**Hand-over after the customer visit: load carrier for infantry trials**

The customer runs field trials and supply services for infantry and builds its own equipment. It wants a four-wheeled, battery-electric unmanned ground vehicle to follow a section and carry its kit. It needs 30 a year. This is a premium product: reliability in the field comes before price.

**Load and size**
- Payload 600 kg; empty mass at most 750 kg.
- Ready to drive, at most 2.4 m long, 1.5 m wide and 1.75 m high.
- Ground clearance at least 200 mm.
- Walls keep the load in, and it can be loaded from sides and ends. An opened side must bear 300 N m about its edge as a packing ledge, an end 100 N m.
- Three marker poles, up to 65 mm thick, 1.2 m long and 10 kg each, ride outside at the rear. They don't count in the height.

**Driving, fully laden**
- 15 km/h on the level; turns on the spot.
- Climbs, stops and holds on 25 degrees.
- 30 km on tracks per charge.
- 48 V system, 12 kW of continuous drive power.
- A puncture must not stop it.

**Towing**
- Pulls trailers on a 50 mm ball to ISO 1103, about 450 mm above ground: 6.7 kN pull, 2.9 kN nose load.
- With dead batteries, the crew frees it for towing without tools. Either end survives a recovery pull equal to its laden weight.

**Control and safety**
- Drives by radio or by itself, so it must see all round over a full bed, and have a camera view at both ends.
- Anyone at any corner can stop it, and it then holds itself.

**Environment**
- Mud, rain and hosing, IP65; -20 to +45 °C.

Our shop and regular suppliers cover machining, sheet work, welding, castings, forgings, mouldings, printing, gears, heat treatment, electronics and painting.

The designer's answer:

**1. What the slope and the turn ask of a wheel**

I plan for 650 kg empty, so 1,250 kg laden (12.3 kN), with the centre of mass 820 mm up. Wheels are 660 mm across.

- Turning on the spot, every tyre scrubs. At a grip of 0.7: 3,066 N × 0.7 × 0.33 m = 708 N m a wheel.
- On 25 degrees, slope and rolling drag take 5.7 kN. If the two downhill wheels do it all: 5.7 kN × 0.33 / 2 = 940 N m each. Holding needs 5.18 kN × 0.33 / 2 = 855 N m.
- A 6 degree track needs about 150 N m a wheel, for long periods.

**2. Skid steering, because steered wheels would take the hull's room**

The tyres' inner faces are 103 mm from the 480 mm wide lower hull. A 660 × 230 wheel steered by 30 degrees would reach 150 mm further inward. The hull would then be too narrow for the 400 mm battery packs. Skid steering costs torque, but it needs no knuckles or links and turns on the spot.

The wheels are bought airless ones, so there is nothing to puncture. Their spokes are the only springing.

**3. A narrow tub below, a wide bed above**

A bed between the tyres would be under 686 mm wide. I put it over them: the upper hull is 1,140 mm wide, and its floor at 715 mm clears the tyres by 55 mm. The space under the deck is only 143 mm high and can't take the 280 mm packs, so these stand in the tub, between the axles. That also keeps 120 kg low.

The hull is welded mostly from 3 to 6 mm 5052 sheet, which bends and welds well. At 30 a year, casting patterns or press tools wouldn't pay. Struts of 40 mm tube cross the tub over each axle, against the wheels' overhang.

The centre lid carries the payload on four 40 × 40 × 3 tubes, seated on the deck beams. Each bends with 1,472 N × 0.79 m / 8 = 145 N m, or about 30 MPa at rest; 6061-T6 yields at about 115 even beside a weld.

**4. Four alike drives, two gear stages each**

A gearless hub motor would have to give 940 N m. My 126 mm motor gives 35 N m at peak, and one 5.8:1 planetary stage would raise that only to about 200. Two stages in one fixed ring give 33.64:1.

| At one wheel | Needed | Available |
|---|---|---|
| Continuous | 150 N m | 12 × 33.64 × 0.94 = 379 N m, up to about 9 km/h |
| Peak | 940 N m | 35 × 33.64 × 0.94 = 1,107 N m |
| Holding | 855 N m | 32 N m brake × 33.64 = 1,076 N m |

- **Gears:** the second sun passes about 5.8 kN to each of three planets: 122 MPa over a 32 mm face at module 1.5, before the tooth-form factor. Suns and planets are case-hardened 16MnCr5.
- **Half shaft:** 27.5 mm of 42CrMo4 sees 271 MPa of shear at peak torque.
- **Bearings:** the wheel's middle plane lies between two opposed 32010 tapered rollers, so its weight loads both. The scrub moment is 708 N m over 78 mm, about 9 kN a bearing, far below their static rating of about 88 kN.
- **Spindle:** about 100 MPa in bending during a turn on the spot.
- **Free-wheel hub:** bought, released by a hand dial. Its screws hold about 900 N m by friction, and two dowels take the rest.

The brake sits on the rotor shaft, where 32 N m is enough. The price is that a released hub also releases the brake: chock the vehicle first. Two rubber chocks of 240 × 140 × 150 mm, not in the model yet, come with it, and stand side by side in the left side box, 127 mm below the charging socket. Couple the vehicle to its tug by a stiff bar before you pull them, as a rope can't hold it back downhill.

**5. Bed walls that also serve as ledges**

Each side is a 30 mm HDPE board, strapped to two hinged arms of 6061. Lowered, each arm takes 150 N m. A cross pin 38 mm from the hinge bears on the bracket with 3.9 kN, and a web under the deck ties the bracket down. Fixed walls would be simpler but would block side loading.

The gates are folded 5052. Lowered, their gussets rest on screw heads 56 mm from the hinge line: 50 N m / 0.056 m = 0.9 kN each. Spring plungers lock racks and gates both upright and flat. The rack plungers are inside the bed; with a full load, the boards come off from outside by their ratchets.

Three cups of 74 mm bore on the rear gate take the poles. They lean out by 9 degrees: at 20, the poles would make the vehicle 2.5 m long, and upright, the middle one would foul the gate's lip. A 5 mm cord is wound round each cup, to tie its pole to the gate's tie holes.

**6. Towing loads go into the sides and the struts**

The S235 hitch bracket straddles the hull on six M12 bolts. The nose load makes 2.9 kN × 0.233 m = 676 N m, or 2.0 kN on each of the four end bolts, which stand 168 mm apart. Shims fill the gap that a welded, painted hull leaves.

Two 16 mm lugs at each end take recovery pulls, with a rib behind each, up to an axle strut.

**7. Power, stopping and sight**

- Two 51.2 V, 120 Ah packs hold 12.3 kWh. They feed an isolator, a 300 A fuse, two contactors in series and four inverters.
- Four corner buttons and the radio stop open a safety relay. It drops the contactors, the inverters' torque and the brakes' 24 V, so the springs close the brakes.
- A 4 kW resistor takes the 3.6 kW of a laden run down 6 degrees at full speed when the packs are full or too cold to charge. On steeper slopes the controller limits the speed.
- Two lidars stand on diagonal masts, about 280 mm over the boards. Each end has a colour and thermal camera.
- Cables pass the bulkheads through trimmed windows. Mast cables run inside the tubes.

**8. Making**

- Hull, doors, gates, guards: laser cut and folded; the hull is welded. The drive rings keep stock in the bore and are bored after welding, so distortion doesn't reach the pilots.
- Deck beams, rails, lid ribs: sawn 6061.
- Drive housings: turned 6061. Hubs: turned 7075.
- Shafts, gears, carriers: turned, then hobbed, broached or milled; suns, planets and pins are case-hardened, and the needles' tracks ground. The output carrier and its cheek are reamed together and stay a pair.
- Panes and boards: routed. Camera hoods: printed PA12. Gaskets: cut foam.
- Bought: wheels, free-wheel hubs, motors, brakes, bearings, packs, inverters, switchgear, sensors, lamps, hitch, latches, straps, cords, chocks.

**9. Assembly and service**

1. Weld and paint the hull.
2. Fit panes, buttons, cameras and lamps.
3. Fit nose plate and towing gear while their nuts can be reached.
4. Build each drive on the bench, bolt it in from outside, then fit hub, locknut and half shaft.
5. Fit the inverters, lower the packs, then both electrics trays; lay the cables.
6. Fit doors and wheels, close the lids, then fit masts, gates and racks.
7. Test wheel direction, brakes and every stop button on stands.

A drive comes out as one unit, once its wheel, hub, phase sockets and signal plug are off. Changing a pack means lifting out both trays first: a workshop job, accepted to keep the packs low.

**10. Check against the brief**

The stronger wheels that I call for below are still missing from the model printed after this text, and hold up the release.

- Payload 600 kg: lid and drives met by calculation, but missed by the wheels on slopes of more than about 2 degrees and with a trailer, see below.
- Empty mass: 650 kg estimated, and 7 kg for the pack heaters and chocks, so 657 kg without the stronger wheels; to be weighed with them.
- Size: met, about 2.12 × 1.35 × 1.57 m, and 2.28 m long with the poles. A 65 mm pole can tip out by another 5.6 degrees in its cup. It then ends 391 mm behind the gate's wing: 1,021 + 977 + 391 = 2,389 mm. Thinner poles tip further, so their cords must hold them in.
- Clearance: met before the tyres sag, with 245 mm under the hull, 237 mm at the wheel hubs and 325 − 90 = 235 mm at the two front shackles, which leaves 35 mm for the tyres' sag under load; the stronger wheels must stay within that. The shackles are short ones for this: long ones, reaching 155 mm below their pins, would hang to 170 mm.
- 15 km/h: met, 134 rpm gives 16.6 km/h, and about 0.6 kN of drag takes 2.5 of the 12 kW.
- Turning, climbing and holding: torque met, even at 1,350 kg with heavier wheels (climbing 1,015 of 1,107 N m, holding 923 of 1,076), but turns and steep climbs only for short spells. On 25 degrees the downhill motors give 2.5 times their rated torque; how long they bear it is to be tested. **Weak spot:** the wheels are rated 330 kg, so slopes of more than about 2 degrees and trailers are missed. They carry 313 kg on the level, but downhill on a 6 degree track 1,250 × (cos 6° / 2 + sin 6° × 820 / 1,080) / 2 = 360 kg, about 484 kg downhill on 25 degrees and about 650 kg at the rear under a trailer's full pull and nose load on the level. Uphill, a trailer can shift nearly everything to the rear pair: with 750 kg empty and 296 kg on the nose, up to (1,350 + 296) / 2 = 823 kg a wheel. Wheels of the same size and bolt pattern that their maker rates for at least 850 kg at 17 km/h must replace them. Within the 750 kg, each may weigh (750 − 657) / 4 = 23 kg more than today's 23.5 kg; whether any are that light is to be found out from their makers.
- Tipping: the limit is atan(540 / 820) = 33 degrees up or down a slope, and across it atan(458 / 820) = 29 degrees, counted from the tyres' middles. A higher load, a trailer and hard braking downhill cut the margin. So the controller reads the inertial unit's tilt. Downhill from 10 degrees, it allows only a speed from which even a dead stop can't tip the vehicle. On 25 degrees the centre of mass would have to rise by 0.98 m × (1 − cos 8.4°) = 10.5 mm, which takes √(2 × 9.81 × 0.0105) = 0.45 m/s, so the limit is 1.6 km/h; on 10 degrees it is 4.5 km/h. At 28 degrees up or down a slope, or 22 across it, the controller stops the vehicle. These limits are to be tested, also with a high load and a trailer.
- 30 km: about 7.8 kWh of 12.3 by estimate; to be tested on soft ground.
- 48 V: met. 12 kW: the motors are rated for it, 4 × 3 kW, but whether the closed hull sheds their heat at +45 °C must be worked out, and a cooler added if not. 12 kW draws over 230 A through a 300 A fuse; whether packs and fuse bear it for long is to be tested.
- Punctures: met, as the tyres are airless; the stronger ones must be too.
- Ledges: arms and stops met by calculation. An arm's thinnest 30 × 17 mm, less two 6 mm holes, sees at most 173 of the 240 MPa at which 6061-T6 yields, a cross pin 25 MPa of shear and a gate stop's seat 13 MPa. A lowered side board hangs under its arms in the straps, so it is to be load-tested.
- Walls: all four open. On 25 degrees an unlashed load pushes a gate with 600 × 9.81 × sin 25° = 2.5 kN; whether its hinges and plungers bear that must be worked out.
- Poles: they fit, about 17 mm clear of the gate's lip; whether the cords and the 94 mm deep cups keep them in place on rough ground is to be tested. A pole blanks a narrow strip of the rear lidar's view.
- Trailer: ball height met, at 447 mm; load missed by the rear wheels, as said above; 7.3 kN of pull and drag met by the drives for short spells, as the rear ones give about 940 of 1,107 N m while the lightened front wheels grip for 270; bracket to be load-tested.
- Freeing by hand: met on the level by the hubs' dials. On a slope the closed brakes load the splines, so the tug must first take the weight; whether the dials then turn, and whether the two chocks hold it laden on 25 degrees, is to be tested. Recovery pull: the lug has ample strength, as all 12.3 kN on one 16 mm pin hole make 48 MPa, of 5052's 190; its weld to the 4 mm belly is to be tested.
- Stop and hold: provided at all corners; to be tested.
- All-round and end views: to be tested with a full bed.
- Driving by radio or by itself: radio and computer are in; their software isn't shown.
- IP65 and temperature: to be tested. The packs can't be charged below freezing, so each has a 400 W heater that the charger feeds first. To warm 60 kg from -20 to +5 °C takes about 1.5 MJ, which lengthens a cold charge by over an hour.
- Reliability: the life of gears, bearings and welds on rough tracks is still to be calculated.
- Cost: not costed.

design.py (build123d, millimetres) builds the pieces and their assembly, and ends with product, the parts list, where each made piece names the folder of its shop programs. Its other words: bodies: what moves as one, the first standing still; joins: how the copies of a body hold; joints: a tree, each at 0 in the pose drawn; stops: copies that meet at the end of a range; couples: gears, screws, belts and cables; rolls: how it runs on the floor; cables: drawn only; order: each copy with the way it comes from, and how far; show: about six seconds of the product at work; along: threaded on before the wire is fixed; carries: the load of its use; yearly: how many are made in a year; spec: the ratings, loads, sizes and flows of such a product; drives: what moves each axis; tools: tool points with their payload; tolerances: datums, sizes and fits that matter, by piece. Part 1 of 6:

FILE: design.py
"""Four-wheeled skid-steer robotic mule. x: the vehicle's left, y: its rear, z: up."""
import math
from collections import namedtuple
from functools import cache

from build123d import *


def sin(angle): return math.sin(math.radians(angle))
def cos(angle): return math.cos(math.radians(angle))
def tan(angle): return math.tan(math.radians(angle))
def four(x, y): return [(sx * x, sy * y) for sx in (1, -1) for sy in (1, -1)]
def both(*spots): return [(s * x, y) for x, y in spots for s in (1, -1)]
def symmetric(*half): return [*half, *((-x, *rest) for x, *rest in reversed(half))]
def circle_of(d, angles): return [(d / 2 * cos(a), d / 2 * sin(a)) for a in angles]
def shifted(spots, by): return [(x + by[0], y + by[1]) for x, y in spots]


# A turned piece: where it starts on its axis, then (diameter, up to z) outside and inside
Turned = namedtuple("Turned", "start outside inside", defaults=[()])

CLEAR = {3: 3.4, 4: 4.5, 5: 5.5, 6: 6.6, 8: 9, 10: 11, 12: 13.5, 16: 17.5}  # ISO 273 clearance holes
PITCH = {3: 0.5, 4: 0.7, 5: 0.8, 6: 1, 8: 1.25, 10: 1.5, 12: 1.75, 16: 2}
NUT_HOLE = {4: 5.4, 5: 6.4, 6: 8.7, 8: 10.5}  # for self-clinching nuts
BEND_R = 1.5  # inside bend radius, in thicknesses
LEAD_IN = 0.5

# Wheels
TYRE_D, TYRE_W, RIM_D = 660, 230, 360
AXLE_Y, AXLE_Z, TRACK = 540, 330, 916
SPOKES, SPOKE_T, TREAD_PITCHES, TREAD_DEPTH, BAND_T = 46, 4, 26, 12, 13
TREAD_BLOCKS = [[(-115, -38), (-92, -38), (-66, -14), (-84, 4), (-84, 26), (-115, 26)],
                [(-72, 16), (-38, -16), (-14, 8), (-52, 44), (-72, 36)]]
TREAD_KEY = [(-42, -34), (-22, -52), (6, -22), (42, 34), (22, 52), (-6, 22)]
WHEEL_FACE_X, DISC_T, WHEEL_PILOT = 495, 5, 131
WHEEL_STUDS, STUD_PITCH = circle_of(156, range(45, 360, 90)), 1.5  # 4 x 156 utility wheel pattern with its 131 bore, on M12 x 1.5 studs
LUG_SEAT, LUG_SEAT_DEPTH, LUG_NUT = 13.5, 3, (19, 16)  # 60 degree seats: small diameter and depth; the nut across flats, and high

# Lower hull
TUB_X, TUB_Y, TUB_T, BELLY_T = 240, 725, 5, 4
BELLY_Z, BELLY_Y, KNEE_Z, WELD_LAND = 250, 655, 410, 5
TUB_IN = TUB_X - TUB_T
RING_T, RING_D, RING_FLAT, DRIVE_PILOT, DRIVE_X = 20, 230, 85, 150, 255
RING_FACE = TUB_X + RING_T - DRIVE_X
DRIVE_BOLTS = circle_of(200, (15, 45, 135, 165, 195, 225, 315, 345))
BULKHEAD_Y, BULKHEAD_T, BEAM, BEAM_WALL = 455, 4, 40, 3
END_BEAM_Y, END_BEAM, BEAM_LENGTH, END_BEAM_LENGTH = 868, 25, 1030, 600
TOW_X, TOW_Y, TOW_Z, TOW_T, TOW_PIN = 181, 734, 325, 16, 16
STRUT_OFFSET, STRUT_Z, TOW_RIB_T = 63, 420, 6  # two struts over each axle take the wheels' overhang, and a rib each towing pull
NOSE_T, PROW_X, PROW_Y, PROW_ANGLE, PROW_Z, NOSE_TOP = 5, 82, 770, 55, 295, 690
NOSE_BOLTS = both((195, 580), (195, 665))
HITCH_Y, HITCH_T, HITCH_Z, BALL_Y, BALL_Z = 790, 8, 455, 923, 447
HITCH_BOLTS, HITCH_SPARE_HOLES = four(42, 24), both((42, 540))
HITCH_RIB = 50
HITCH_SIDE_BOLTS, HITCH_EDGE = [(690, z) for z in (432, 516, 600)], 22  # spread to take the drawbar's nose weight
HITCH_SHIM = (13, 37, 1)  # one on each side bolt, picked in steps of 0.1 to fill what the welded and painted hull leaves
HITCH_X = TUB_X + HITCH_SHIM[2]

# Upper hull
HULL_X, FLOOR_Z, SKIN_T, SILL_Z, DECK_Z, DECK_T = 570, 715, 3, 836, 866, 5
UNDER_DECK = DECK_Z - DECK_T
SILL_TOP_X = HULL_X - (UNDER_DECK - SILL_Z)
NOSE_Y, NOSE_SLOPE, CORNER_ANGLE = 780, 23, 27
WALL_Y, WALL_X, WALL_T = 918, 310, 6
BAND_Z = 660
NAME_W, NAME_H, NAME_Z = 500, 68, 769
SILL_SCREWS = both((712, 814), (766, 734))  # they plug the accessory points
WEB_X, WEB_T = 380, 4  # under each rack bracket

# End bands
PANE_T, BEZEL_T, BEZEL_X, BEZEL_TOP, CORNER_W = 4, 4, 307, 859, 290
PANE_HOLE = {5: 7, 8: 10.5}  # oversize, as polycarbonate grows three times as much as the wall
BEZEL_SCREWS = both((298, 674), (298, 806), (100, 674), (100, 835))
CORNER_OUTLINE = [(3, BAND_Z), (CORNER_W, FLOOR_Z + 1), (CORNER_W, SILL_Z), (CORNER_W - 26, BEZEL_TOP), (3, BEZEL_TOP)]
CORNER_WINDOW = [(30, 688), (268, 734), (268, 824), (252, 838), (165, 838), (130, 801), (30, 801)]
CORNER_SCREWS = [(19, 676), (19, 845), (150, 700), (210, 848.5), (278, 730), (278, 815)]
STOP_AT, STOP_HOLE = (88, 829), 22.5  # IEC 60947-5-1 panel hole; each switch grips the 4 mm bezel alone
STOP_WALL_HOLE, STOP_BARREL = 36, 16  # its contact block passes through wall and pane
LAMP_AT, LAMP_SIZE, LAMP_TILT = (178, 758), (150, 48), 11
WORK_LAMP_AT, WORK_LAMP_SIZE, LAMP_EAR = (205, 745), (130, 50), 12
CAMERA_Z, HOOD_SIZE, HOOD_DEPTH, HOOD_SCREW_X = 728, (130, 76), 40, 78
SIGHT_Z, SIGHT_SIZE = 788, (70, 36)
SEAL_T, SEAL_GAP, SEAL_W, LAMP_FLANGE, STOP_SEAL = 3, 2, 7, 5, (38, 5)  # foam behind lamps and cameras, squeezed by a third

# Mudguards and valances
GUARD_BEND, GUARD_FLANGE = 49, 45
GUARD_FACE = [(563, 557), (346, 473), (257, 558)]  # seen from the end: outer corner, tip, inner corner
GUARD_LINE = [(298, 919), (563, 784)]  # the fold under the corner band, in plan
GUARD_SCREWS = [(35, 25), (120, 25), (200, 25)]  # along the fold, and in from it
GUARD_OUTER, GUARD_INNER, GUARD_RELIEF = 42, 92, (30, 25)  # depths of the side flanges; the outer one's lower corner is shallower and higher, to clear the tread
VALANCE_BEND, VALANCE_X, VALANCE_SCREWS = 42, 252, (-200, -110, 110, 200)
BAR_SIZE, BAR_DROP, BAR_EAR_X = (470, 40), 28, 250

# Side boxes and doors
BOX_Z, BOX_Y, BOX_ANGLE, DOOR_X = 315, 77, 55, 606
DOOR_TOP_Z, DOOR_FOLD_Z, DOOR_CHIN_Z, DOOR_TOP_X, DOOR_CHIN_X, DOOR_GAP = 709, 640, 365, 572, 590, 1
DOOR_HINGES, DOOR_LEAF, DOOR_KNUCKLE, DOOR_RANGE = (130, 290), (60, 44, 4), 5, 100
DOOR_LEAF_HOLES = [(30, -18), (30, 18)]  # from the corner, and along the edge
LATCH_AT, LATCH_SIZE, LATCH_THROW, LATCH_BOLT_X = (-192, 592), (90, 42), 24, 588
# Vent fields of one half: corner, run of the slots, run of the stack, slots
VENTS = [((95, 528), (56, 0), (-36, 40), 5), ((85, 524), (-38, 42), (-42, 0), 5), ((88, 478), (54, 0), (-36, 40), 5),
         ((44, 508), (-41, 45), (0, -52), 6), ((88, 466), (-38, 42), (0, -56), 6), ((44, 448), (-39, 43), (0, -52), 6)]
INLET, INLET_X = (10, 110), range(265, 470, 18)  # slots in the right box's floor, where the braking resistor's fan draws its air

# Deck
LID_T = 5
GASKET_T, LID_GAP, LID_SPACER = 5, 3.2, 12  # the screws clamp on spacers, and squeeze the foam by 36%
GASKET_Z, LID_TOP = DECK_Z + (LID_GAP - GASKET_T) / 2, DECK_Z + LID_GAP + LID_T
CENTRE_LID, CENTRE_HATCH = (800, 880), (700, 820)
LID_RIB_X, LID_RIB_LENGTH = (85, 255), 810  # four ribs of the deck beams' tube carry the payload to seats on those beams
RIB_SEAT_T, RIB_SEAT_Z, RIB_LAP, RIB_TOOTH = 10, DECK_Z + LID_GAP - BEAM, 20, (64, 48)  # a seat's tooth across its root and its tip
CENTRE_LID_SCREWS = [*four(375, 427), *four(125, 427), *four(375, 140)]
END_HATCH, END_HATCH_Y = (680, 270), 640
END_LID = [(-475, 470), (410, 470), (410, 620), (475, 620), (475, 762), (283, 860), (-283, 860), (-475, 762)]
END_LID_SCREWS = both((365, 486), (365, 795), (120, 486), (120, 795), (450, 690))
RAIL_SINK = 18  # for an ISO 10642 M8 head
RAIL_X, RAIL_SIZE, RAIL_POINTS, RAIL_SCREWS = 435, (40, 860, 15), range(-400, 401, 100), (-350, -150, 150, 350)
MAST_AT, MAST_D, MAST_WALL, MAST_TOP, MAST_FOOT, MAST_FOOT_T = (470, 560), 50, 3, 1470, 104, 8
MAST_BOLTS, MAST_DOWELS, MAST_HEAD_T, MAST_PORT_Z, MAST_PORT = four(40, 40), both((42, 0)), 6, 1392, 18
MAST_HOLE, DOWEL_SEAT = 30, 5.97  # in the deck
MAST_RIB_T, LIGHT_WALL = 4, 2  # LIGHT_WALL: of the 25 mm tubes
MAST_START = DECK_Z + MAST_FOOT_T
LIDAR_OFFSET, LIDAR_D, LIDAR_H, MAST_BAND_Z = 48, 104, 78, (1414, 1370)
ANTENNAS, ANTENNA_H = [(500, 738), (-500, 738), (-500, -738)], 414
TETHER_GLAND, TETHER_PARK, TETHER_D, TETHER_TOP = (-478, 800), (-425, 810), 8, 1045  # the lead for a hand controller loops to a dummy socket

# End gates
GATE_Y, GATE_Z, GATE_RANGE, GATE_T, GATE_BEAM_T = 954, 862, 90, 6, 5
GATE_LEAF_T, GATE_PIN, GATE_HINGE_X, GATE_HINGE_W, GATE_HINGE_HOLES = 6, 10, 195, 130, (-35, 0, 35)
GATE_KNUCKLE = DECK_Z + GATE_LEAF_T - GATE_Z  # its radius
GATE_BACK = GATE_Y + 4
GATE_FACE = GATE_BACK + GATE_T
GATE_DECK_ROWS, GATE_LEAF_SCREW_Z, LEAF_SINK = (890, 934), 897, 13.6  # the outer row holds the leaf down beside its pin
GATE_DECK_SCREWS = [(x, y - GATE_Y) for x in GATE_HINGE_HOLES for y in GATE_DECK_ROWS]
GATE_BOTTOM, GATE_SHOULDER, GATE_LIP_Z, GATE_X, GATE_LIP, GATE_LIP_ANGLE = 940, 1140, 1190, 305, 58, 40
FRONT_WING, REAR_WING = (-25, 295, 960, 1108), (8, 232, 950, 1145)  # fold outward, length, bottom and top of the tip
GUSSET_X, GUSSET_T, INDEX_X, INDEX_T, INDEX_R, INDEX_TOP = 283, 5, 285, 8, 48, 18
INDEX_TAB_Z, INDEX_SLOT = 822, 14  # its tab is welded to the end wall, through a slot in pane and bezel
GATE_BOLTS = [(254, 990), (254, 956), (224, 956)]
GATE_TIE_HOLES, TIE_HOLE = both((195, 1166)), 6.5
GATE_STOPS, GATE_STOP_H = both((GUSSET_X - GUSSET_T, 806)), 8  # a lowered gate lies with its gussets on the heads of two cap screws
CUP_X, CUP_Z, CUP_TILT, CUP_D, CUP_H, CUP_OUT, CUP_T, CUP_WALL = 396, 1100, 9, 80, 94, 58, 4, 3
POLE_CORD, CORD_TURNS = 5, 5  # wound round each cup until it ties a pole to the gate's tie holes
CUP_BOLTS = [(-16, 27), (16, 27), (26, -42), (26, -66)]  # about the root of the shelf
PLUNGER_PIN, PLUNGER_THREAD, PLUNGER_STROKE = 8, 26, 12  # GN 817-8-12-C
PLUNGER_BOSS = (28, 12)

# Side racks
BOARD_X, BOARD_T, POCKET_DEPTH, POCKET_R, BOARD_EDGE = 577, 30, 6, 7, 6
BOARD_BOTTOM, BOARD_TOP = 840, 1235
BOARD_OUTLINE = [(-775, 1105), (-520, BOARD_TOP), (350, BOARD_TOP), (868, 1145), (868, 950), (360, BOARD_BOTTOM), (-575, BOARD_BOTTOM), (-775, 965)]
BOARD_GRIP, BOARD_GRIP_R, BOARD_NOTCH = (820, 1048, 48, 150), 20, (84, 69)
POCKET_Z, RIB_Z, SLASH_Z = (872, 1075), 1105, 1198
POCKETS = [[(a, POCKET_Z[0]), (b, POCKET_Z[0]), (b, POCKET_Z[1]), (a, POCKET_Z[1])] for a, b in ((-570, -472), (-400, -295), (-55, 48), (260, 355))]
POCKETS += [[(a, 912), (b, 912), (b, POCKET_Z[1]), (a, POCKET_Z[1])] for a, b in ((-225, -125), (105, 200))]
POCKETS += [[(a, za), (b, zb), (b, POCKET_Z[1]), (a, POCKET_Z[1])] for a, za, b, zb in ((-745, 982, -645, 920), (420, 884, 495, 900), (570, 916, 765, 960))]
POCKETS += [[(a, RIB_Z), (a + 76, RIB_Z), (a + 76 + lean, SLASH_Z), (a + lean, SLASH_Z)] for a, lean in ((-690, 165), (-522, 140), (-358, 122), (-205, 105), (-38, 92), (122, 80))]
POCKETS += [[(285, RIB_Z), (365, RIB_Z), (415, 1186), (345, SLASH_Z)], [(440, RIB_Z), (520, RIB_Z), (552, 1163), (485, 1175)], [(585, RIB_Z), (765, RIB_Z), (765, 1130), (612, 1156)]]
HANDLES, HANDLE_SPAN = [(-400, 1214, 0), (495, 1190, -10), (-522, 905, 0), (466, 918, 12)], 170  # y, z, slant
RACK_Y, RACK_X, RACK_Z, RACK_RANGE, RACK_PIN = 206, 592, 894, 90, 12
ARM_W, ARM_BACK, ARM_HEEL_Z, ARM_PLAY, BRACKET_W = 30, 560, 876, 0.5, 52
BRACKET_BOLTS, BUSH_D, BUSH_L = [(484, -14), (484, 14)], 14, 12
# A lip reaches 50 above the board's seat with a tongue that lies under the ratchet
LIP_T, LIP_Z, LIP_THREAD, LIP_SCREW_Z, RATCHET_Z = 4, 850, 15, 874, 908
LIP_OUTLINE = symmetric((80, LIP_Z), (80, LIP_Z + 8), (53, RATCHET_Z), (30, RATCHET_Z), (30, BOARD_BOTTOM + BOARD_NOTCH[1] + 50))
# Each strap's end is doubled and sewn round a cord. A plate clamps both layers, and the roll butts on its edge
STRAP_W, STRAP_T, STRAP_SCREW_Z, STRAP_PLATE, STRAP_ROLL, STRAP_HEM = 50, 2, 1160, (50, 24, 4), 10, 24
STRAP_PLATE_HOLES = both((8, 0))
LIP_SCREWS, STRAP_SCREWS = (shifted(STRAP_PLATE_HOLES, (0, z)) for z in (LIP_SCREW_Z, STRAP_SCREW_Z))
# Arm and bracket seen along the hinge pin: outward, up, corner radius. The arm's sector has a locking hole for upright and one for flat,
# and a cross pin that meets the bracket's cheeks when the rack lies flat
BOARD_FACE, SEAT, CREST, HEEL = BOARD_X + BOARD_T - RACK_X, BOARD_BOTTOM + BOARD_NOTCH[1] - RACK_Z, BOARD_TOP - RACK_Z, ARM_HEEL_Z - RACK_Z
SECTOR_R, LOCK_OFFSET, RACK_STOP_AT, RACK_STOP = 54, 32, (6, -38), (10, 50)
LOCK_HOLES = [(-LOCK_OFFSET, LOCK_OFFSET), (-LOCK_OFFSET, -LOCK_OFFSET)]
CHEEK_FOOT = RACK_STOP[0] / 2 - RACK_STOP_AT[0]
ARM_PROFILE = [(BOARD_FACE, HEEL), (BOARD_FACE, SEAT, 1), (BOARD_X - RACK_X, SEAT, 5.5), (BOARD_X - RACK_X, CREST, 2), (ARM_BACK - RACK_X, CREST, 8), (ARM_BACK - RACK_X, 225, 50),
               (-62, 30, 30), (-82, 2, 8), (-82, HEEL, 2)]
BRACKET_PROFILE = [(-122, DECK_Z - RACK_Z, 1), (-56, DECK_Z - RACK_Z, 1), (-56, CHEEK_FOOT, 6.5), (-28, CHEEK_FOOT, 6.5), (-10, -14, 10), (14, -14, 13.5), (14, 14, 13.5), (-17, 14, 6.5),
                   (-17, 48, 12), (-56, 48, 12), (-90, HEEL, 9), (-122, HEEL, 1)]
RACK_PIN_STEPS = Turned(-3, [(18, 0), (RACK_PIN - 0.05, BRACKET_W + 0.3), (10, BRACKET_W + 1.55), (RACK_PIN - 0.05, BRACKET_W + 5)])
SHACKLE_GAP, SHACKLE_BAR, SHACKLE_DROP, SHACKLE_THREAD = 56, 18, 90, 12
SHACKLE_SPACER = Turned(0, [(34, 19.5)], [(TOW_PIN + 0.5, 19.5)])
LATCH_STUDS, LENSES, LIDAR_SCREWS = [(0, 30), (0, -30)], (36, 20), both((32, 10))

# Wheel drive, with z outward along the axle from DRIVE_X
MODULE, SUN, SUN_SHIFT, PLANET, RING, SPLINE, BACKLASH, PRESSURE_ANGLE = 1.5, 15, 0.5, 28, 72, 21, 0.1, 20
STAGE_RATIO = 1 + RING / SUN
MOTOR_RATED, MOTOR_PEAK, MOTOR_RPM, GEAR_EFFICIENCY = 12, 35, 4500, 0.94
PLANET_CIRCLE, PLANET_ANGLES = MODULE * (RING - PLANET), (0, 120, 240)
PLANET_SPOTS = circle_of(PLANET_CIRCLE, PLANET_ANGLES)
# The output carrier has three posts between its planets. Its cheek is dowelled and screwed to them, so that each pin is held at both ends.
PLANET_ROOM, POST_BORE, POST_DOWEL, POST_DOWEL_SEAT, POST_THREAD, POST_SINK = 47, 36, (8, 16), (7.97, 11), 16, 13.6
POST_DOWELS = circle_of(56, [angle + 60 for angle in PLANET_ANGLES])
POST_SCREWS = circle_of(78, [angle + 60 + side for angle in PLANET_ANGLES for side in (-12, 12)])
PLANET_PIN, PIN_END, PLANET_BORE, CARRIER_D, END_PLAY = 16, 15, 22, 96, 0.3
# Fits: bearings on k5 journals; the rotor's fixed bearing in an N7 seat, its tail bearing afloat in G7 on a wave spring; cups shrunk into the hub; pins s6; spigots H8/f7.
# The stator and the carriers' bearings are bonded, to stay fast when hot.
JOURNAL_FIT, SEAT_FIT, SHRINK_FIT, PIN_FIT, SPIGOT_PLAY, PILOT_PLAY, BOND_GAP = 0.01, 0.015, 0.08, 0.03, 0.1, 0.25, 0.05
CONE_PLAY = 0.035  # the wheel bearings' cones slide on an f6 journal, so that the nut can set them
FLOAT_FIT, WAVE_SPRING = 0.03, (44, 51.5, 1.5)  # bore, across, and its height as fitted; it is 3 high when free
PLANET_Z, PLANET_W = (23.3, 56.3), (16, 32)
PIN_Z, PIN_LENGTH = (17, 50), (32, 50)
RING_Z, RING_OD, RING_CIRCLE, MOTOR_OD, STATOR_OD = (16, 101), 150, 130, 146, 126
RING_BOLTS, MOTOR_SCREWS = circle_of(RING_CIRCLE, range(0, 360, 45)), circle_of(136, (22.5, 112.5, 202.5, 292.5))
COVER_SCREWS = circle_of(136, range(45, 360, 90))
STACK_Z, END_TURN, ROTOR_OD, ROTOR_BORE = (-116, -36), 15, 76, 40
SUN_TIP, SPLINE_TIP = MODULE * (SUN + 2 + 2 * SUN_SHIFT), MODULE * (SPLINE + 2)
FLANGE_T, FLANGE_COUNTERBORE, SEAL_GROOVE = 16, 10, (145.4, -8.5, -4.5)
FLANGE_Z = (RING_FACE, RING_FACE + FLANGE_T)
DRIVE_FLANGE = Turned(-19, [(STATOR_OD + BOND_GAP - SPIGOT_PLAY, -12), (DRIVE_PILOT - PILOT_PLAY, SEAL_GROOVE[1]), SEAL_GROOVE[::2], (DRIVE_PILOT - PILOT_PLAY, FLANGE_Z[0]),
                            (RING_D, FLANGE_Z[1])],
                      [(62 - SEAT_FIT, -5), (54, -4), (42, -2), (47, 9), (52 + BOND_GAP, RING_Z[0]), (RING_OD, FLANGE_Z[1])])
MOTOR_HOUSING = Turned(-160, [(MOTOR_OD, -12)], [(120, STACK_Z[0]), (STATOR_OD + BOND_GAP, -12)])
TAIL_Z = (-168, -153)  # of the tail bearing
MOTOR_SHIELD = Turned(-175, [(118 - SPIGOT_PLAY, -172), (MOTOR_OD, MOTOR_HOUSING.start), (120 - SPIGOT_PLAY, -156), (70, TAIL_Z[1])], [(42, TAIL_Z[0] - WAVE_SPRING[2]), (52 + FLOAT_FIT, TAIL_Z[1])])
BRAKE_COVER = Turned(-242, [(126, -178), (MOTOR_OD, -172)], [(0, -238), (118, -172)])
# The first sun's teeth end 1 short of the first carrier; the button on its end keeps the second sun off them
ROTOR_SHAFT = Turned(-227, [(10, -217), (20, TAIL_Z[0]), (25 + JOURNAL_FIT, TAIL_Z[1]), (32, STACK_Z[0]), (ROTOR_BORE + 0.05, STACK_Z[1]), (46, -21), (42, -19), (35 + JOURNAL_FIT, 5.5), (20, 23),
                            (SUN_TIP, 38.6), (10, 40)])
RING_GEAR = Turned(RING_Z[0], [(RING_OD - SPIGOT_PLAY, RING_Z[1])], [(MODULE * (RING - 1.6), RING_Z[1])])
FIRST_CHEEK = Turned(9, [(40 + JOURNAL_FIT, 16), (43, PIN_Z[0]), (CARRIER_D, 23)], [(32, 23)])
FIRST_CARRIER = Turned(39.6, [(CARRIER_D, 49)], [(MODULE * (SUN - 2 + 2 * SUN_SHIFT), 49)])
POST_Z = (PLANET_Z[1] - END_PLAY, PLANET_Z[1] + PLANET_W[1] + END_PLAY)
SECOND_CHEEK = Turned(PIN_Z[1], [(CARRIER_D, POST_Z[0])], [(33, POST_Z[0])])
SECOND_CARRIER = Turned(POST_Z[0], [(CARRIER_D, 100), (50, 102), (45 + JOURNAL_FIT, 118)], [(POST_BORE, POST_Z[1]), (MODULE * (SPLINE - 2), 118)])
SECOND_SUN = Turned(40.3, [(SUN_TIP, 88.3)])
HALF_SHAFT = Turned(89, [(SPLINE_TIP, 118), (27.5, 266), (SPLINE_TIP, 298)])
SPINDLE = Turned(RING_Z[1] - 3, [(158, 117), (88, 129), (65, 143), (58, 145), (50 - CONE_PLAY, 259)], [(RING_OD, RING_Z[1]), (75 + BOND_GAP, 118), (66, 119), (36, 259)])
SPINDLE_THREAD = (50, 1.5, 241)
# A tongued washer and an MB10 tab washer lie in a keyway under the KM10 nut, so that no creep of the bearing reaches it
TONGUE, SPINDLE_KEYWAY, THRUST_T, TAB_T, LOCKNUT_T = (6, 22.5), (6.2, 22, 238), 3, 1.25, 11  # width, from the axis, and from z
# Oil ways in the spindle's flange: filler with breather above, drain below. Each has M8 x 1 on the rim, and a cross hole to the gears.
OIL_ANGLES, OIL_Z, OIL_DEPTH, OIL_THREAD, OIL_CIRCLE, OIL_HOLE = (112.5, 292.5), 109, 33, 9, 100, 6
HUB_FACE, HUB_CIRCLE, FREE_HUB_SPIGOT = WHEEL_FACE_X - DRIVE_X, 106, 82.9
HUB = Turned(131, [(104, HUB_FACE - 12), (186, HUB_FACE), (WHEEL_PILOT - 0.2, 265)], [(90, 143), (80 - SHRINK_FIT, 165), (72, 223), (80 - SHRINK_FIT, 243), (FREE_HUB_SPIGOT + PILOT_PLAY, 265)])
FREE_HUB_SCREWS, STUD_SEAT = circle_of(HUB_CIRCLE, range(0, 360, 60)), 12.5
# Two dowels carry the torque from the free-wheel hub into the hub, and two its reaction from the ring gear into the drive flange
HUB_DOWELS, RING_DOWELS = circle_of(HUB_CIRCLE, (90, 270)), circle_of(RING_CIRCLE, (67.5, 247.5))
TORQUE_DOWEL, TORQUE_DOWEL_SUNK, TORQUE_DOWEL_SEAT, TORQUE_DOWEL_HOLE = (10, 20), 13, (9.97, 14), (10, 8)
# The ring has a hole and a radial slot for its dowels, the hub two such slots, 10 E8 wide. The M8 of both joints are tightened to 30 N m
DOWEL_SLOT, HUB_SLOT_DEPTH = (11, 10.03), 12.5
HUB_DOWEL = (10.01, 20)  # m6, driven to the floor of the free-wheel hub's holes
DOWEL_POSITION = 0.04  # the zone in which seats, hole and slots lie, from their spigot
BRAKE_D, BRAKE_Z, BRAKE_SCREWS, ENCODER_SCREWS = 108, (-217, MOTOR_SHIELD.start), circle_of(96, (30, 150, 270)), both((32, 0))
THERMISTOR_AT, THERMISTOR_HOLE = (56, 0), 4  # its lead passes the shield beside the brake
KEY_SIZE, KEY_Z, KEYWAY_DEPTH = (6, 18), -187, 3.5  # DIN 6885 A 6 x 6 x 18
KEYWAY = (KEY_SIZE[1], KEY_SIZE[0] - 0.03)  # P9
RING_BOLT_DEPTH, HOUSING_THREAD, HUB_THREAD = 22, 14, 18
# The winding ends in a terminal block. Once the drive is in the hull, an insulated socket for each phase is screwed into it through the housing.
PHASE_X, POWER_PLUG_Z, TERMINAL_BLOCK, TERMINAL_THREAD = (-24, 0, 24), -141, (68, (36, 48), 20), 10  # the block: wide, from and to above the axis, long
SOCKET_D, SOCKET_TOP, POWER_PLUG_TOP = 18, 96, 140
SIGNAL_PLUG_Z, SIGNAL_SOCKET_R, PLUG_TOP = -227, (57, 72), 106

# Electrics
BATTERY, BATTERY_Y, BATTERY_FOOT, BATTERY_SCREW_X, BATTERY_RAIL = (400, 356, 280), 205, 22, 150, (25, 15)
BATTERY_SCREW_Y, BATTERY_RAIL_LENGTH = BATTERY[1] / 2 + BATTERY_FOOT / 2, 430
BATTERY_POSTS = {1: 55, -1: 110}  # y of the plus and the minus post
BMS_SOCKET, BATTERY_EYE_X = (100, -120), 183
BATTERY_Z = BELLY_Z + BELLY_T + BATTERY_RAIL[1]
LEDGE, LEDGE_T, LEDGE_Z, LEDGE_LENGTH = 30, 6, 620, 840
TRAY, TRAY_T, TRAY_Y, TRAY_SCREW_X, TRAY_SCREW_Y, MOUNT_H = (456, 396), 5, 208, 217, 185, 15
LEDGE_SCREWS = [(TUB_IN - TRAY_SCREW_X, end * (TRAY_Y + y)) for end in (1, -1) for y in (-TRAY_SCREW_Y, TRAY_SCREW_Y)]
POWER_TOP, SIGNAL_TOP = LEDGE_Z + TRAY_T, LEDGE_Z + MOUNT_H + TRAY_T
TRAY_SLOTS = [(138, 245, 60, 70), (-158, 330, 60, 70)]
CABLE_WINDOW, SIDE_WINDOWS, HAND_WINDOW, WINDOW_R, SLOT_R = (0, 730, 400, 130), [(x, 770, 230, 66) for x in (390, -390)], (0, 525, 300, 150), 20, 15
BULKHEAD_WINDOWS = [CABLE_WINDOW, HAND_WINDOW, *SIDE_WINDOWS]
INVERTER_Z, RESISTOR_AT, VENT_AT = 585, (0, 508), (-100, 680)
RESISTOR_SIZE, RESISTOR_GLANDS, RESISTOR_GLAND = (260, 130, 200), [(24, 680), (-12, 680)], 20
ISOLATOR_AT, SOCKET_AT = (330, 230), (330, 60)  # in the roof of the left side box, clear of the way out for trays and packs
ISOLATOR_SCREWS, SOCKET_SCREWS = four(42, 20), four(23, 23)
BAR_GROMMET = (70, 30)  # on the nose floor
MAIN_D, FEED_D, PHASE_D, CHARGE_D, DATA_D, LAMP_D, COAX_D = 14, 11, 12, 8, 6, 4, 3  # cables: 70, 25, 35 and 10 mm2, and the small ones
MAST_CABLES = {DATA_D: -2.5, COAX_D: 5}  # where each lies across the mast
TERMINAL_H, LINK_SPAN, LINK_SIZE, EAR, EAR_T, SOCKET_H = 62, 72, (25, 4), 14, 4, 8
PCB, PCB_T, PCB_AT, PCB_HOLES, STANDOFF_H = (130, 90), 1.6, (0, -95), four(60, 40), 7
# Plugs of the control board: x, y, pins
PCB_PLUGS = {**{k: (-45 + 15 * k, 36, 2) for k in range(7)}, "supply": (-40, -35, 2), "CAN front": (-18, -36, 3), "CAN rear": (0, -36, 3), "CAN computer": (18, -36, 3), "relay": (38, -36, 5)}

# A bought electric unit: its case, mounting holes and their thread, sockets {name: (x, y, diameter)} on its top, cooling fins, and M8 terminals
Unit = namedtuple("Unit", "size screws thread sockets fins terminals", defaults=[0, ()])


def cased(size, thread, sockets, fins=0, terminals=()):
    reach = size[1] / 2 + EAR / 2
    return Unit(size, four(size[0] / 2 - 9, reach) if size[0] > 65 else [(0, reach), (0, -reach)], thread, sockets, fins, terminals)


UNITS = {
    "Inverter": cased((150, 180, 46), 6, {**{phase: (-x, -55, 18) for phase, x in zip("UVW", PHASE_X)}, "plus": (-22, 60, 16), "minus": (22, 60, 16),
                                          "CAN": (45, 20, 12), "CAN out": (45, -10, 12), "feedback": (-50, -20, 12), "stop": (-50, 20, 12)}),
    "Main fuse": cased((110, 44, 56), 5, {"battery": (38, 0, 20), "charge": (12, -12, 12), "24 V": (-14, 12, 9), "12 V": (8, 12, 9)}, terminals=[(-40, 0)]),
    "Contactor": cased((64, 56, 56), 5, {"coil": (0, -20, 8), "sense": (0, 20, 8)}, terminals=both((20, 0))),
    "Branch fuses": cased((150, 70, 56), 5, {**{k: (-15 + 24 * k, 14, 16) for k in range(4)}, "chopper": (60, -18, 16)}, terminals=[(-50, -24)]),
    "Minus bar": cased((110, 70, 56), 5, {**{k: (-36 + 24 * k, 14, 16) for k in range(4)}, "24 V": (-36, -18, 9), "12 V": (-12, -18, 9), "chopper": (12, -18, 16), "charge": (36, -18, 12)}),
    "Precharge resistor": cased((26, 30, 24), 4, {"a": (0, 8, 7), "b": (0, -8, 7)}),
    "Converter 24 V": cased((70, 96, 40), 4, {"plus": (-18, 34, 9), "minus": (18, 34, 9), "board": (-18, -34, 10), "relay": (18, -34, 10)}, 5),
    "Converter 12 V": cased((70, 96, 40), 4, {"plus": (-18, 34, 9), "minus": (18, 34, 9), "computer": (-18, -34, 10), "radio": (18, -34, 10)}, 5),
    "Computer": cased((220, 150, 70), 5, {name: (-96 + 24 * k, 60, 12) for k, name in enumerate(("front lidar", "front camera", "rear camera", "rear lidar", "CAN", "supply", "IMU", "radio", "service"))}, 14),
    "Radio": cased((120, 80, 36), 4, {**{k: (-40 + 25 * k, -26, 9) for k in range(3)}, "data": (-40, 26, 12), "supply": (0, 26, 10), "stop": (40, 26, 9)}, 8),
    "Safety relay": cased((110, 110, 70), 4, {**{k: (-18, -42 + 28 * k, 9) for k in range(4)}, **{f"drive {k}": (-42, y, 11) for k, y in enumerate((-28, -46, 6, 24))},
                                              "radio": (18, -42, 9), "board": (18, -21, 9), "supply": (18, 0, 10), "coil 1": (18, 21, 8), "coil 2": (18, 42, 8)}),
    "Inertial unit": cased((50, 50, 26), 4, {"data": (-10, 0, 12), 0: (14, 13, 7), 1: (14, -13, 7)}),
    "Braking resistor": cased(RESISTOR_SIZE, 5, {}, 13),
}
SIDE_LUGS = {"Minus bar": [((-55, y, 44), (-1, 0, 0)) for y in (-15, 15)],  # for the battery cables
             "Braking resistor": [((-y, RESISTOR_SIZE[1] / 2, 80), (0, 1, 0)) for y, _ in RESISTOR_GLANDS]}
POWER_ROW = 90
POWER_TRAY = {"Main fuse": [(90, POWER_ROW)], "Contactor": [(-42, POWER_ROW), (-154, POWER_ROW)], "Branch fuses": [(-124, POWER_ROW + LINK_SPAN + 24)], "Minus bar": [(-45, 330)],
              "Precharge resistor": [(-98, 44)], "Converter 24 V": [(58, 335)], "Converter 12 V": [(40, 190)]}
SIGNAL_TRAY = {"Computer": [(-85, -295)], "Radio": [(125, -325)], "Safety relay": [(-150, -105)], "Inertial unit": [(125, -205)]}
LINKS = [(14, POWER_ROW, 0), (-98, POWER_ROW, 0), (-174, POWER_ROW + LINK_SPAN / 2, 90)]


# ---------------------------------------------------------------- modelling features

def setback(angle, t):
    """From the outside corner of a fold to where its bend begins."""
    return (BEND_R + 1) * t * tan(abs(angle) / 2)


def fold_axis(face, a, b, angle, t):
    start, end = face.from_local_coords(a), face.from_local_coords(b)
    return Axis(start + face.z_dir * (t + BEND_R * t if angle > 0 else -BEND_R * t), (end - start) * math.copysign(1, angle))


def flange_plane(face, a, b, angle, t):
    """The plane of the flange on the edge a to b of the sheet that lies on face, with the metal to the right of that edge.
    A positive angle folds up. x runs along the edge from a, y away from the bend."""
    axis = fold_axis(face, a, b, angle, t)
    along = axis.direction * math.copysign(1, angle)
    normal = face.z_dir * cos(angle) - face.z_dir.cross(along) * sin(angle)
    return Plane(origin=axis.position + normal * (face.from_local_coords(a) - axis.position).dot(face.z_dir), x_dir=along, z_dir=normal)


def bend(face, a, b, angle, t):
    """Adds a brake bend to the piece, and gives the plane of its flange."""
    start, end = face.from_local_coords(a), face.from_local_coords(b)
    revolve(Face(Wire.make_polygon([start, end, end + face.z_dir * t, start + face.z_dir * t])), fold_axis(face, a, b, angle, t), abs(angle))
    return flange_plane(face, a, b, angle, t)


def angle_toward(face, a, b, way):
    """The bend on the edge a to b that lays its flange along way."""
    out = face.z_dir.cross((face.from_local_coords(b) - face.from_local_coords(a)).normalized())
    return math.degrees(math.atan2(Vector(way).dot(face.z_dir), Vector(way).dot(out)))


def on(face, x=None, y=None, z=None):
    """The spot of a plane, in its own coordinates, that has the two given coordinates of the piece."""
    known = Vector(x or 0, y or 0, z or 0)
    free = Vector(x is None, y is None, z is None)
    spot = face.to_local_coords(known + free * ((face.origin - known).dot(face.z_dir) / free.dot(face.z_dir)))
    return spot.X, spot.Y


def outline(*corners, r=0):
    """A polygon with its corners rounded to r, or each to the radius that it lists third."""
    with BuildSketch(mode=Mode.PRIVATE) as shape:
        Polygon(*(c[:2] for c in corners), align=None)
        for c in corners:
            if radius := c[2] if len(c) > 2 else r:
                fillet(shape.vertices().sort_by_distance((c[0], c[1], 0))[0], radius)
    return shape.sketch


def folded(line, t):
    """The section of a folded sheet: one face along line, the metal to its left."""
    ways = [(Vector(b) - Vector(a)).normalized() for a, b in zip(line, line[1:])]
    near, far = [], []
    for spot, a, b in zip(line, [ways[0], *ways], [*ways, ways[-1]]):
        turn = a.cross(b).Z
        radii = (0, 0) if abs(turn) < 1e-9 else ((BEND_R + 1) * t, BEND_R * t)[::1 if turn > 0 else -1]
        other = Vector(spot) + Vector(0, 0, 1).cross(a + b) * (t / (1 + a.dot(b)))
        near.append((*spot, radii[0]))
        far.append((other.X, other.Y, radii[1]))
    return outline(*near, *reversed(far))


def holes(spots, d):
    """Round holes in the sketch being drawn."""
    with Locations(*spots):
        Circle(d / 2, mode=Mode.SUBTRACT)


def drill(face, spots, d, depth):
    """Holes from a plane, against its normal."""
    with BuildSketch(face) as mouths:
        with Locations(*spots):
            Circle(d / 2)
    extrude(mouths.sketch, amount=depth, dir=-face.z_dir, mode=Mode.SUBTRACT)


def contour(piece, edge=LEAD_IN):
    """The (r, z) corners of a turned piece, along the outside and back through the bore. Outer corners are chamfered."""
    def steps(rows):
        return [(d / 2, z) for (d, end), start in zip(rows, [piece.start, *(z for _, z in rows)]) for z in (start, end)]
    ring = steps(piece.outside) + steps(piece.inside or [(0, piece.outside[-1][1])])[::-1]
    corners = []
    for a, b, c in zip([ring[-1], *ring], ring, [*ring[1:], ring[0]]):
        before, after = Vector(b) - Vector(a), Vector(c) - Vector(b)
        if edge and b[0] > 0 and before.cross(after).Z > 0 and min(before.length, after.length) > 2 * edge:
            corners += [tuple(Vector(b) - before.normalized() * edge)[:2], tuple(Vector(b) + after.normalized() * edge)[:2]]
        elif before.length > 1e-9:
            corners.append(b)
    return corners


def turned(piece, edge=LEAD_IN, mode=Mode.ADD):
    """Revolves a turned piece about z."""
    with BuildSketch(Plane.XZ) as half:
        Polygon(*contour(piece, edge), align=None)
    revolve(half.sketch, Axis.Z, mode=mode)


def block(x, y, z, mode=Mode.ADD):
    """A box between two values on each axis."""
    with Locations((sum(x) / 2, sum(y) / 2, sum(z) / 2)):
        Box(abs(x[1] - x[0]), abs(y[1] - y[0]), abs(z[1] - z[0]), mode=mode)


def peg(spots, d, z0, z1, face=Plane.XY, mode=Mode.ADD):
    """Round bosses between two heights over a plane."""
    with BuildSketch(face.offset(z0)) as ends:
        with Locations(*spots):
            Circle(d / 2)
    extrude(ends.sketch, amount=z1 - z0, dir=face.z_dir, mode=mode)


def plus_minus(size): return -size / 2, size / 2
def half_turned(spots): return [*spots, *((-x, -y) for x, y in spots)]


def frame(at, z, x=None):
    """A place with its z axis along z."""
    return Location(Plane(origin=at, z_dir=z, x_dir=x))


# The underside of the rear nose floor, with y down its slope, and the outer face of the rear wall, with y up
NOSE = Plane(origin=(0, NOSE_Y, FLOOR_Z), x_dir=(1, 0, 0), z_dir=(0, sin(NOSE_SLOPE), cos(NOSE_SLOPE)))
BAND = Plane(origin=(0, WALL_Y, 0), x_dir=(-1, 0, 0), z_dir=(0, 1, 0))


def corner(side, u=0, z=0, out=0):
    """A place on the outer face of a rear corner wall (side 1: left), u from its fold; its z axis points out and its y axis up."""
    along, normal = Vector(side * cos(CORNER_ANGLE), -sin(CORNER_ANGLE)), Vector(side * sin(CORNER_ANGLE), cos(CORNER_ANGLE))
    return frame(Vector(side * WALL_X, WALL_Y, z) + along * u + normal * out, normal, along * -side)


def wall_inside(x):
    """The y of the corner wall's inner face at x."""
    return WALL_Y - WALL_T / cos(CORNER_ANGLE) - (x - WALL_X) * tan(CORNER_ANGLE)


def guard_screws(side=1):
    """A rear mudguard's screws, on the nose floor."""
    a, b = (Vector(on(NOSE, x, y)) for x, y in GUARD_LINE)
    along = (b - a).normalized()
    spots = [a + along * u - Vector(0, 0, 1).cross(along) * v for u, v in GUARD_SCREWS]
    return [(side * s.X, s.Y) for s in spots]


VALANCE_FOLD = on(NOSE, 0, GUARD_LINE[0][1])[1]
VALANCE_SPOTS = [(x, VALANCE_FOLD - 25) for x in VALANCE_SCREWS]


def valance_face(angle):
    """The back of a rear valance's face, from the middle of its fold."""
    return flange_plane(NOSE.offset(-SKIN_T), (0, VALANCE_FOLD), (VALANCE_X, VALANCE_FOLD), -angle, SKIN_T)


def door_edge(along, side=1):
    """A place on the slanted rear edge of a door: x outward, y out of the box's rear wall, z along the edge."""
    way = Vector(0, cos(BOX_ANGLE), sin(BOX_ANGLE))
    return frame(Vector(side * DOOR_X, BOX_Y, BOX_Z) + way * along, way * side, (side, 0, 0))


def lamp_screws(size, at=(0, 0), tilt=0):
    return shifted(circle_of(size[0] + 2 * LAMP_EAR, (tilt, tilt + 180)), at)


def door_hinge_screws(leaf):
    """In a door hinge's own coordinates, each with its z axis out of the "door" or "wall" leaf's seat."""
    if leaf == "door":
        return [frame((0, -n, z), (1, 0, 0)) for n, z in DOOR_LEAF_HOLES]
    return [frame((-n - SKIN_T - DOOR_GAP, 0, z), (0, 1, 0)) for n, z in DOOR_LEAF_HOLES]


# ---------------------------------------------------------------- hull weldment

def tub_line(out=0):
    """The lower hull seen from the side."""
    return symmetric((BELLY_Y + out, BELLY_Z - out), (TUB_Y + out, KNEE_Z), (TUB_Y + out, FLOOR_Z))


def tub_side(fittings=()):
    with BuildPart() as side:
        with BuildSketch():
            add(outline(*tub_line(WELD_LAND)))
            holes(both((AXLE_Y, AXLE_Z)), DRIVE_PILOT + 2)
            holes(HITCH_SIDE_BOLTS, CLEAR[12])
            holes([spot for y in (AXLE_Y, -AXLE_Y) for spot in shifted(UNITS["Inverter"].screws, (y, INVERTER_Z))], NUT_HOLE[6])
            for spots, d in fittings:
                holes(spots, d)
        extrude(amount=TUB_T)
    return side.part


@cache
def make_left_tub_side():
    return tub_side([([VENT_AT], 12)])


@cache
def make_right_tub_side():
    return tub_side([(shifted(UNITS["Braking resistor"].screws, RESISTOR_AT), NUT_HOLE[5]), (RESISTOR_GLANDS, RESISTOR_GLAND)])


@cache
def make_belly():
    line = tub_line()
    with BuildPart() as belly:
        with BuildSketch(Plane.YZ):
            add(folded(line[3:] + line[:3], BELLY_T))
        extrude(amount=TUB_IN, both=True)
        drill(Plane.XZ.offset(TUB_Y), NOSE_BOLTS, CLEAR[8], BELLY_T)
    return belly.part


def drive_flange_outline():
    with BuildSketch(mode=Mode.PRIVATE) as shape:
        Circle(RING_D / 2)
        Rectangle(RING_D + 2, 2 * RING_FLAT, mode=Mode.INTERSECT)
    return shape.sketch


@cache
def make_drive_ring():
    with BuildPart() as ring:
        with BuildSketch():
            add(drive_flange_outline())
            holes(DRIVE_BOLTS, 12)
        extrude(amount=RING_T)
        Hole(DRIVE_PILOT / 2)
        chamfer(ring.faces().sort_by(Axis.Z)[-1].inner_wires().sort_by(SortBy.LENGTH)[-1].edges(), 1)
    return ring.part


@cache
def make_bulkhead():
    top = UNDER_DECK - BEAM
    with BuildPart() as bulkhead:
        with BuildSketch():
            add(outline(*symmetric((TUB_IN, BELLY_Z + BELLY_T), (TUB_IN, FLOOR_Z + SKIN_T), (HULL_X - SKIN_T, FLOOR_Z + SKIN_T), (HULL_X - SKIN_T, top))))
            for x, z, w, h in BULKHEAD_WINDOWS:
                with Locations((x, z)):
                    RectangleRounded(w, h, WINDOW_R, mode=Mode.SUBTRACT)
        extrude(amount=BULKHEAD_T)
    return bulkhead.part


def box_tube(size, wall, length):
    with BuildPart() as tube:
        with BuildSketch(Plane.YZ):
            RectangleRounded(size, size, 1.5 * wall)
            RectangleRounded(size - 2 * wall, size - 2 * wall, 0.5 * wall, mode=Mode.SUBTRACT)
        extrude(amount=length / 2, both=True)
    return tube.part


@cache
def make_deck_beam():
    return box_tube(BEAM, BEAM_WALL, BEAM_LENGTH)


@cache
def make_end_beam():
    return box_tube(END_BEAM, LIGHT_WALL, END_BEAM_LENGTH)


@cache
def make_axle_strut():
    return box_tube(BEAM, BEAM_WALL, 2 * TUB_IN)


@cache
def make_tow_rib():
    """Behind a tow lug, from the belly's floor to an axle strut."""
    lean = math.degrees(math.atan2(TUB_Y - BELLY_Y, KNEE_Z - BELLY_Z))
    back, floor = AXLE_Y + STRUT_OFFSET + BEAM / 2, BELLY_Z + BELLY_T
    slope = [(BELLY_Y - BELLY_T / cos(lean) + (z - BELLY_Z) * tan(lean), z) for z in (floor + 10, KNEE_Z - 10)]
    with BuildPart() as rib:
        with BuildSketch():
            Polygon((back, floor), (BELLY_Y - 10, floor), *slope, (back, STRUT_Z + BEAM / 2), align=None)
        extrude(amount=TOW_RIB_T)
    return rib.part

@cache
def make_rack_web():
    """Ties the deck under a rack bracket to the side and the floor."""
    side, floor, knee = HULL_X - 2 * SKIN_T, FLOOR_Z + SKIN_T, NAME_Z + NAME_H / 2 + 10
    with BuildPart() as web:
        with BuildSketch():
            Polygon((WEB_X, floor), (side, floor), (side, knee), (side - (UNDER_DECK - knee), UNDER_DECK), (WEB_X, UNDER_DECK), align=None)
        extrude(amount=WEB_T)
    return web.part


@cache
def make_sponson_floor():
    half, flat = HULL_X - SKIN_T, NOSE_Y - BEND_R * SKIN_T * tan(NOSE_SLOPE / 2)
    under = Plane.XY.offset(FLOOR_Z)
    with BuildPart() as floor:
        with BuildSketch(under):
            Rectangle(2 * half, 2 * flat)
            Rectangle(2 * TUB_IN, 2 * (TUB_Y - BELLY_T), mode=Mode.SUBTRACT)
            holes([ISOLATOR_AT], 32)
            holes(shifted([spot[::-1] for spot in ISOLATOR_SCREWS], ISOLATOR_AT), CLEAR[5])
            holes([SOCKET_AT], 40)
            holes(shifted(SOCKET_SCREWS, SOCKET_AT), NUT_HOLE[5])
        extrude(amount=SKIN_T)
        for end in (1, -1):
            edge = half - 5
            nose = bend(under, (-end * edge, end * flat), (end * edge, end * flat), -NOSE_SLOPE, SKIN_T)
            tip_x = WALL_X - 2
            reach = on(nose.offset(SKIN_T), 0, end * (WALL_Y - WALL_T - 0.2))[1]
            shoulder = on(nose.offset(SKIN_T), 0, end * (wall_inside(edge) - 0.3))[1]
            start = BEND_R * SKIN_T * tan(NOSE_SLOPE / 2)
            with BuildSketch(nose):
                Polygon(*shifted(symmetric((edge, 0), (edge, shoulder), (tip_x, reach)), (edge, 0)), align=None)
                holes(shifted([*guard_screws(1), *guard_screws(-1), *VALANCE_SPOTS], (edge, -start)), NUT_HOLE[6])
                if end < 0:
                    holes(shifted([BAR_GROMMET], (edge, -start)), 10)
            extrude(amount=SKIN_T)
    return floor.part


@cache
def make_sill():
    face = Plane(origin=(HULL_X, 0, 0), x_dir=(0, -1, 0), z_dir=(-1, 0, 0))
    back, half = setback(45, SKIN_T), NOSE_Y - 0.2
    slope = (UNDER_DECK - SILL_Z) / sin(45) - 2 * back
    flare = wall_inside(SILL_TOP_X + back) - 0.5 - half
    with BuildPart() as sill:
        with BuildSketch(face):
            Polygon(*symmetric((half, FLOOR_Z), (half, SILL_Z - back)), align=None)
            with Locations((0, NAME_Z)):
                RectangleRounded(NAME_W, NAME_H, 3, mode=Mode.SUBTRACT)
            holes(SILL_SCREWS, NUT_HOLE[5])
        extrude(amount=SKIN_T)
        bevel = bend(face, (-half, SILL_Z - back), (half, SILL_Z - back), 45, SKIN_T)
        with BuildSketch(bevel):
            Polygon((0, 0), (2 * half, 0), (2 * half + flare, slope), (-flare, slope), align=None)
        extrude(amount=SKIN_T)
        top = bend(bevel, (-flare, slope), (2 * half + flare, slope), 45, SKIN_T)
        with BuildSketch(top):
            Rectangle(2 * (half + flare), 20, align=Align.MIN)
        extrude(amount=SKIN_T)
    return sill.part


@cache
def make_name_plate():
    with BuildPart() as plate:
        with BuildSketch():
            RectangleRounded(NAME_W + 24, NAME_H + 20, 5)
        extrude(amount=SKIN_T)
    return plate.part


def end_wall(lamps):
    face = Plane(origin=(0, WALL_Y, 0), x_dir=(1, 0, 0), z_dir=(0, -1, 0))
    back = setback(CORNER_ANGLE, WALL_T)
    half, width = WALL_X - back, (HULL_X - WALL_X) / cos(CORNER_ANGLE)
    with BuildPart() as wall:
        with BuildSketch(face):
            Polygon(*symmetric((half, BAND_Z), (half, UNDER_DECK)), align=None)
            holes([*BEZEL_SCREWS, *both((HOOD_SCREW_X, CAMERA_Z))], 5)
            holes(GATE_STOPS, 8)
            add(hood_outline(0.5), mode=Mode.SUBTRACT)
            for at in lamps:
                add(lamp_outline(WORK_LAMP_SIZE, at, play=0.5), mode=Mode.SUBTRACT)
                holes(lamp_screws(WORK_LAMP_SIZE, at), 4)
        extrude(amount=WALL_T)
        for side in (1, -1):
            bend(face, *[(side * half, UNDER_DECK), (side * half, BAND_Z)][::side], CORNER_ANGLE, WALL_T)
            wing = Plane(corner(side, out=0 if side > 0 else -WALL_T) * Rot(0, 180 * (side > 0), 0))
            with BuildSketch(wing):
                Polygon((back, BAND_Z), (back + 6, BAND_Z + 1), (width, FLOOR_Z + 1), (width, SILL_Z), (width - 28, UNDER_DECK), (back, UNDER_DECK), align=None)
                holes(CORNER_SCREWS, 5)
                holes([STOP_AT], STOP_WALL_HOLE)
                add(lamp_outline(LAMP_SIZE, LAMP_AT, LAMP_TILT, 0.5), mode=Mode.SUBTRACT)
                holes(lamp_screws(LAMP_SIZE, LAMP_AT, LAMP_TILT), 4)
            extrude(amount=WALL_T)
    return wall.part


@cache
def make_end_wall():
    """At the front, with the work lamps."""
    return end_wall(both(WORK_LAMP_AT))


@cache
def make_blank_end_wall():
    """At the rear, shut behind its pane."""
    return end_wall([])


DECK_NUTS_M6 = [*CENTRE_LID_SCREWS, *half_turned(END_LID_SCREWS), *(spot for x, y in shifted(GATE_DECK_SCREWS, (GATE_HINGE_X, GATE_Y)) for spot in four(x, y))]
DECK_NUTS_M8 = [*half_turned(shifted(MAST_BOLTS, MAST_AT)), *both(*((RAIL_X, y) for y in RAIL_SCREWS)), *(spot for x, y in BRACKET_BOLTS for spot in four(x, RACK_Y + y))]


@cache
def make_deck():
    edge, tongue = SILL_TOP_X - 3, GATE_Y - GATE_KNUCKLE - 1
    quarter = [(edge, WALL_Y - (edge - WALL_X) * tan(CORNER_ANGLE)), (WALL_X, WALL_Y), (INDEX_X, WALL_Y), (INDEX_X, tongue)]
    with BuildPart() as deck:
        with BuildSketch():
            Polygon(*half_turned(symmetric(*quarter)), align=None)
            RectangleRounded(*CENTRE_HATCH, 25, mode=Mode.SUBTRACT)
            with Locations((0, END_HATCH_Y), (0, -END_HATCH_Y)):
                RectangleRounded(*END_HATCH, 25, mode=Mode.SUBTRACT)
            holes(DECK_NUTS_M6, NUT_HOLE[6])
            holes(DECK_NUTS_M8, NUT_HOLE[8])
            holes(half_turned([MAST_AT]), MAST_HOLE)
            holes(half_turned(shifted(MAST_DOWELS, MAST_AT)), DOWEL_SEAT)
            holes(ANTENNAS, 16.5)
            holes([TETHER_GLAND, TETHER_PARK], 16)
        extrude(amount=DECK_T)
    return deck.part


def hinge_holes(face, leaf, hand=1):
    """The screws of the left door's hinges on a plane; hand -1 mirrors them to the front."""
    spots = [(door_edge(along) * screw_at).position for along in DOOR_HINGES for screw_at in door_hinge_screws(leaf)]
    return [tuple(face.to_local_coords(Vector(s.X, hand * s.Y, s.Z)))[:2] for s in spots]


def side_box(hand):
    """The V-shaped box between the wheels, on the left. hand: 1 if its hinges are at +y."""
    under, mouth = Plane.XY.offset(BOX_Z), SKIN_T + DOOR_GAP
    half, chin = BOX_Y - setback(BOX_ANGLE, SKIN_T), DOOR_CHIN_X - mouth - 0.5
    with BuildPart() as box:
        with BuildSketch(under):
            Polygon((TUB_X, -half), (chin, -half), (chin, half), (TUB_X, half), align=None)
            if hand < 0:
                with Locations(*((x, 0) for x in INLET_X)):
                    SlotOverall(INLET[1], INLET[0], rotation=90, mode=Mode.SUBTRACT)
        extrude(amount=SKIN_T)
        for end in (1, -1):
            wall = bend(under, *[(TUB_X, end * half), (chin, end * half)][::end], BOX_ANGLE, SKIN_T)
            top = DOOR_FOLD_Z - setback(90 - BOX_ANGLE, SKIN_T) * sin(BOX_ANGLE)
            a, b = on(wall, TUB_X, z=top), on(wall, DOOR_X - mouth - 1, z=top)
            with BuildSketch(wall):
                Polygon((0, 0), (chin - TUB_X, 0), *[on(wall, DOOR_X - mouth, z=DOOR_CHIN_Z + 2), on(wall, DOOR_X - mouth, z=top - 4), b, a][::end], align=None)
                if end == hand:
                    holes(hinge_holes(wall, "wall", hand), NUT_HOLE[5])
                else:
                    with Locations(on(wall, LATCH_BOLT_X, z=LATCH_AT[1] - 1)):  # keeper slot
                        Rectangle(9, 30, mode=Mode.SUBTRACT)
            extrude(amount=SKIN_T)
            rise = bend(wall, *[a, b][::end], 90 - BOX_ANGLE, SKIN_T)
            with BuildSketch(rise):
                Polygon((0, 0), (abs(b[0] - a[0]), 0), *[on(rise, DOOR_X - mouth - 4.5, z=DOOR_FOLD_Z + 8), on(rise, DOOR_TOP_X - mouth - 4, z=FLOOR_Z), on(rise, TUB_X, z=FLOOR_Z)][::end], align=None)
            extrude(amount=SKIN_T)
    return box.part


@cache
def make_left_side_box():
    return side_box(1)


@cache
def make_right_side_box():
    return side_box(-1)


@cache
def make_tow_lug():
    slope = (TUB_Y - BELLY_Y) / (KNEE_Z - BELLY_Z)
    with BuildPart() as lug:
        with BuildSketch():
            add(outline(*((BELLY_Y + (z - BELLY_Z) * slope - TOW_Y, z - TOW_Z) for z in (395, 275)), (24, -24, 22), (24, 22, 22)))
            holes([(0, 0)], TOW_PIN + 0.5)
        extrude(amount=TOW_T)
    return lug.part


@cache
def make_index_plate():
    """Two holes a quarter turn apart about the gate's hinge line, which is its origin. Its tail lies on the deck."""
    wall, tab = WALL_Y - GATE_Y, INDEX_TAB_Z - GATE_Z
    with BuildPart() as plate:
        with BuildSketch():
            add(outline((-70, DECK_Z - GATE_Z), (-64, INDEX_TOP, 3), (INDEX_R + 16, INDEX_TOP, 8), (INDEX_R + 16, -6, 8), (2, -INDEX_R - 24, 12), (-24, tab, 3),
                        (wall, tab), (wall, DECK_Z - GATE_Z)))
            holes(circle_of(2 * INDEX_R, (0, -GATE_RANGE)), PLUNGER_PIN + 0.3)
        extrude(amount=INDEX_T)
    return plate.part
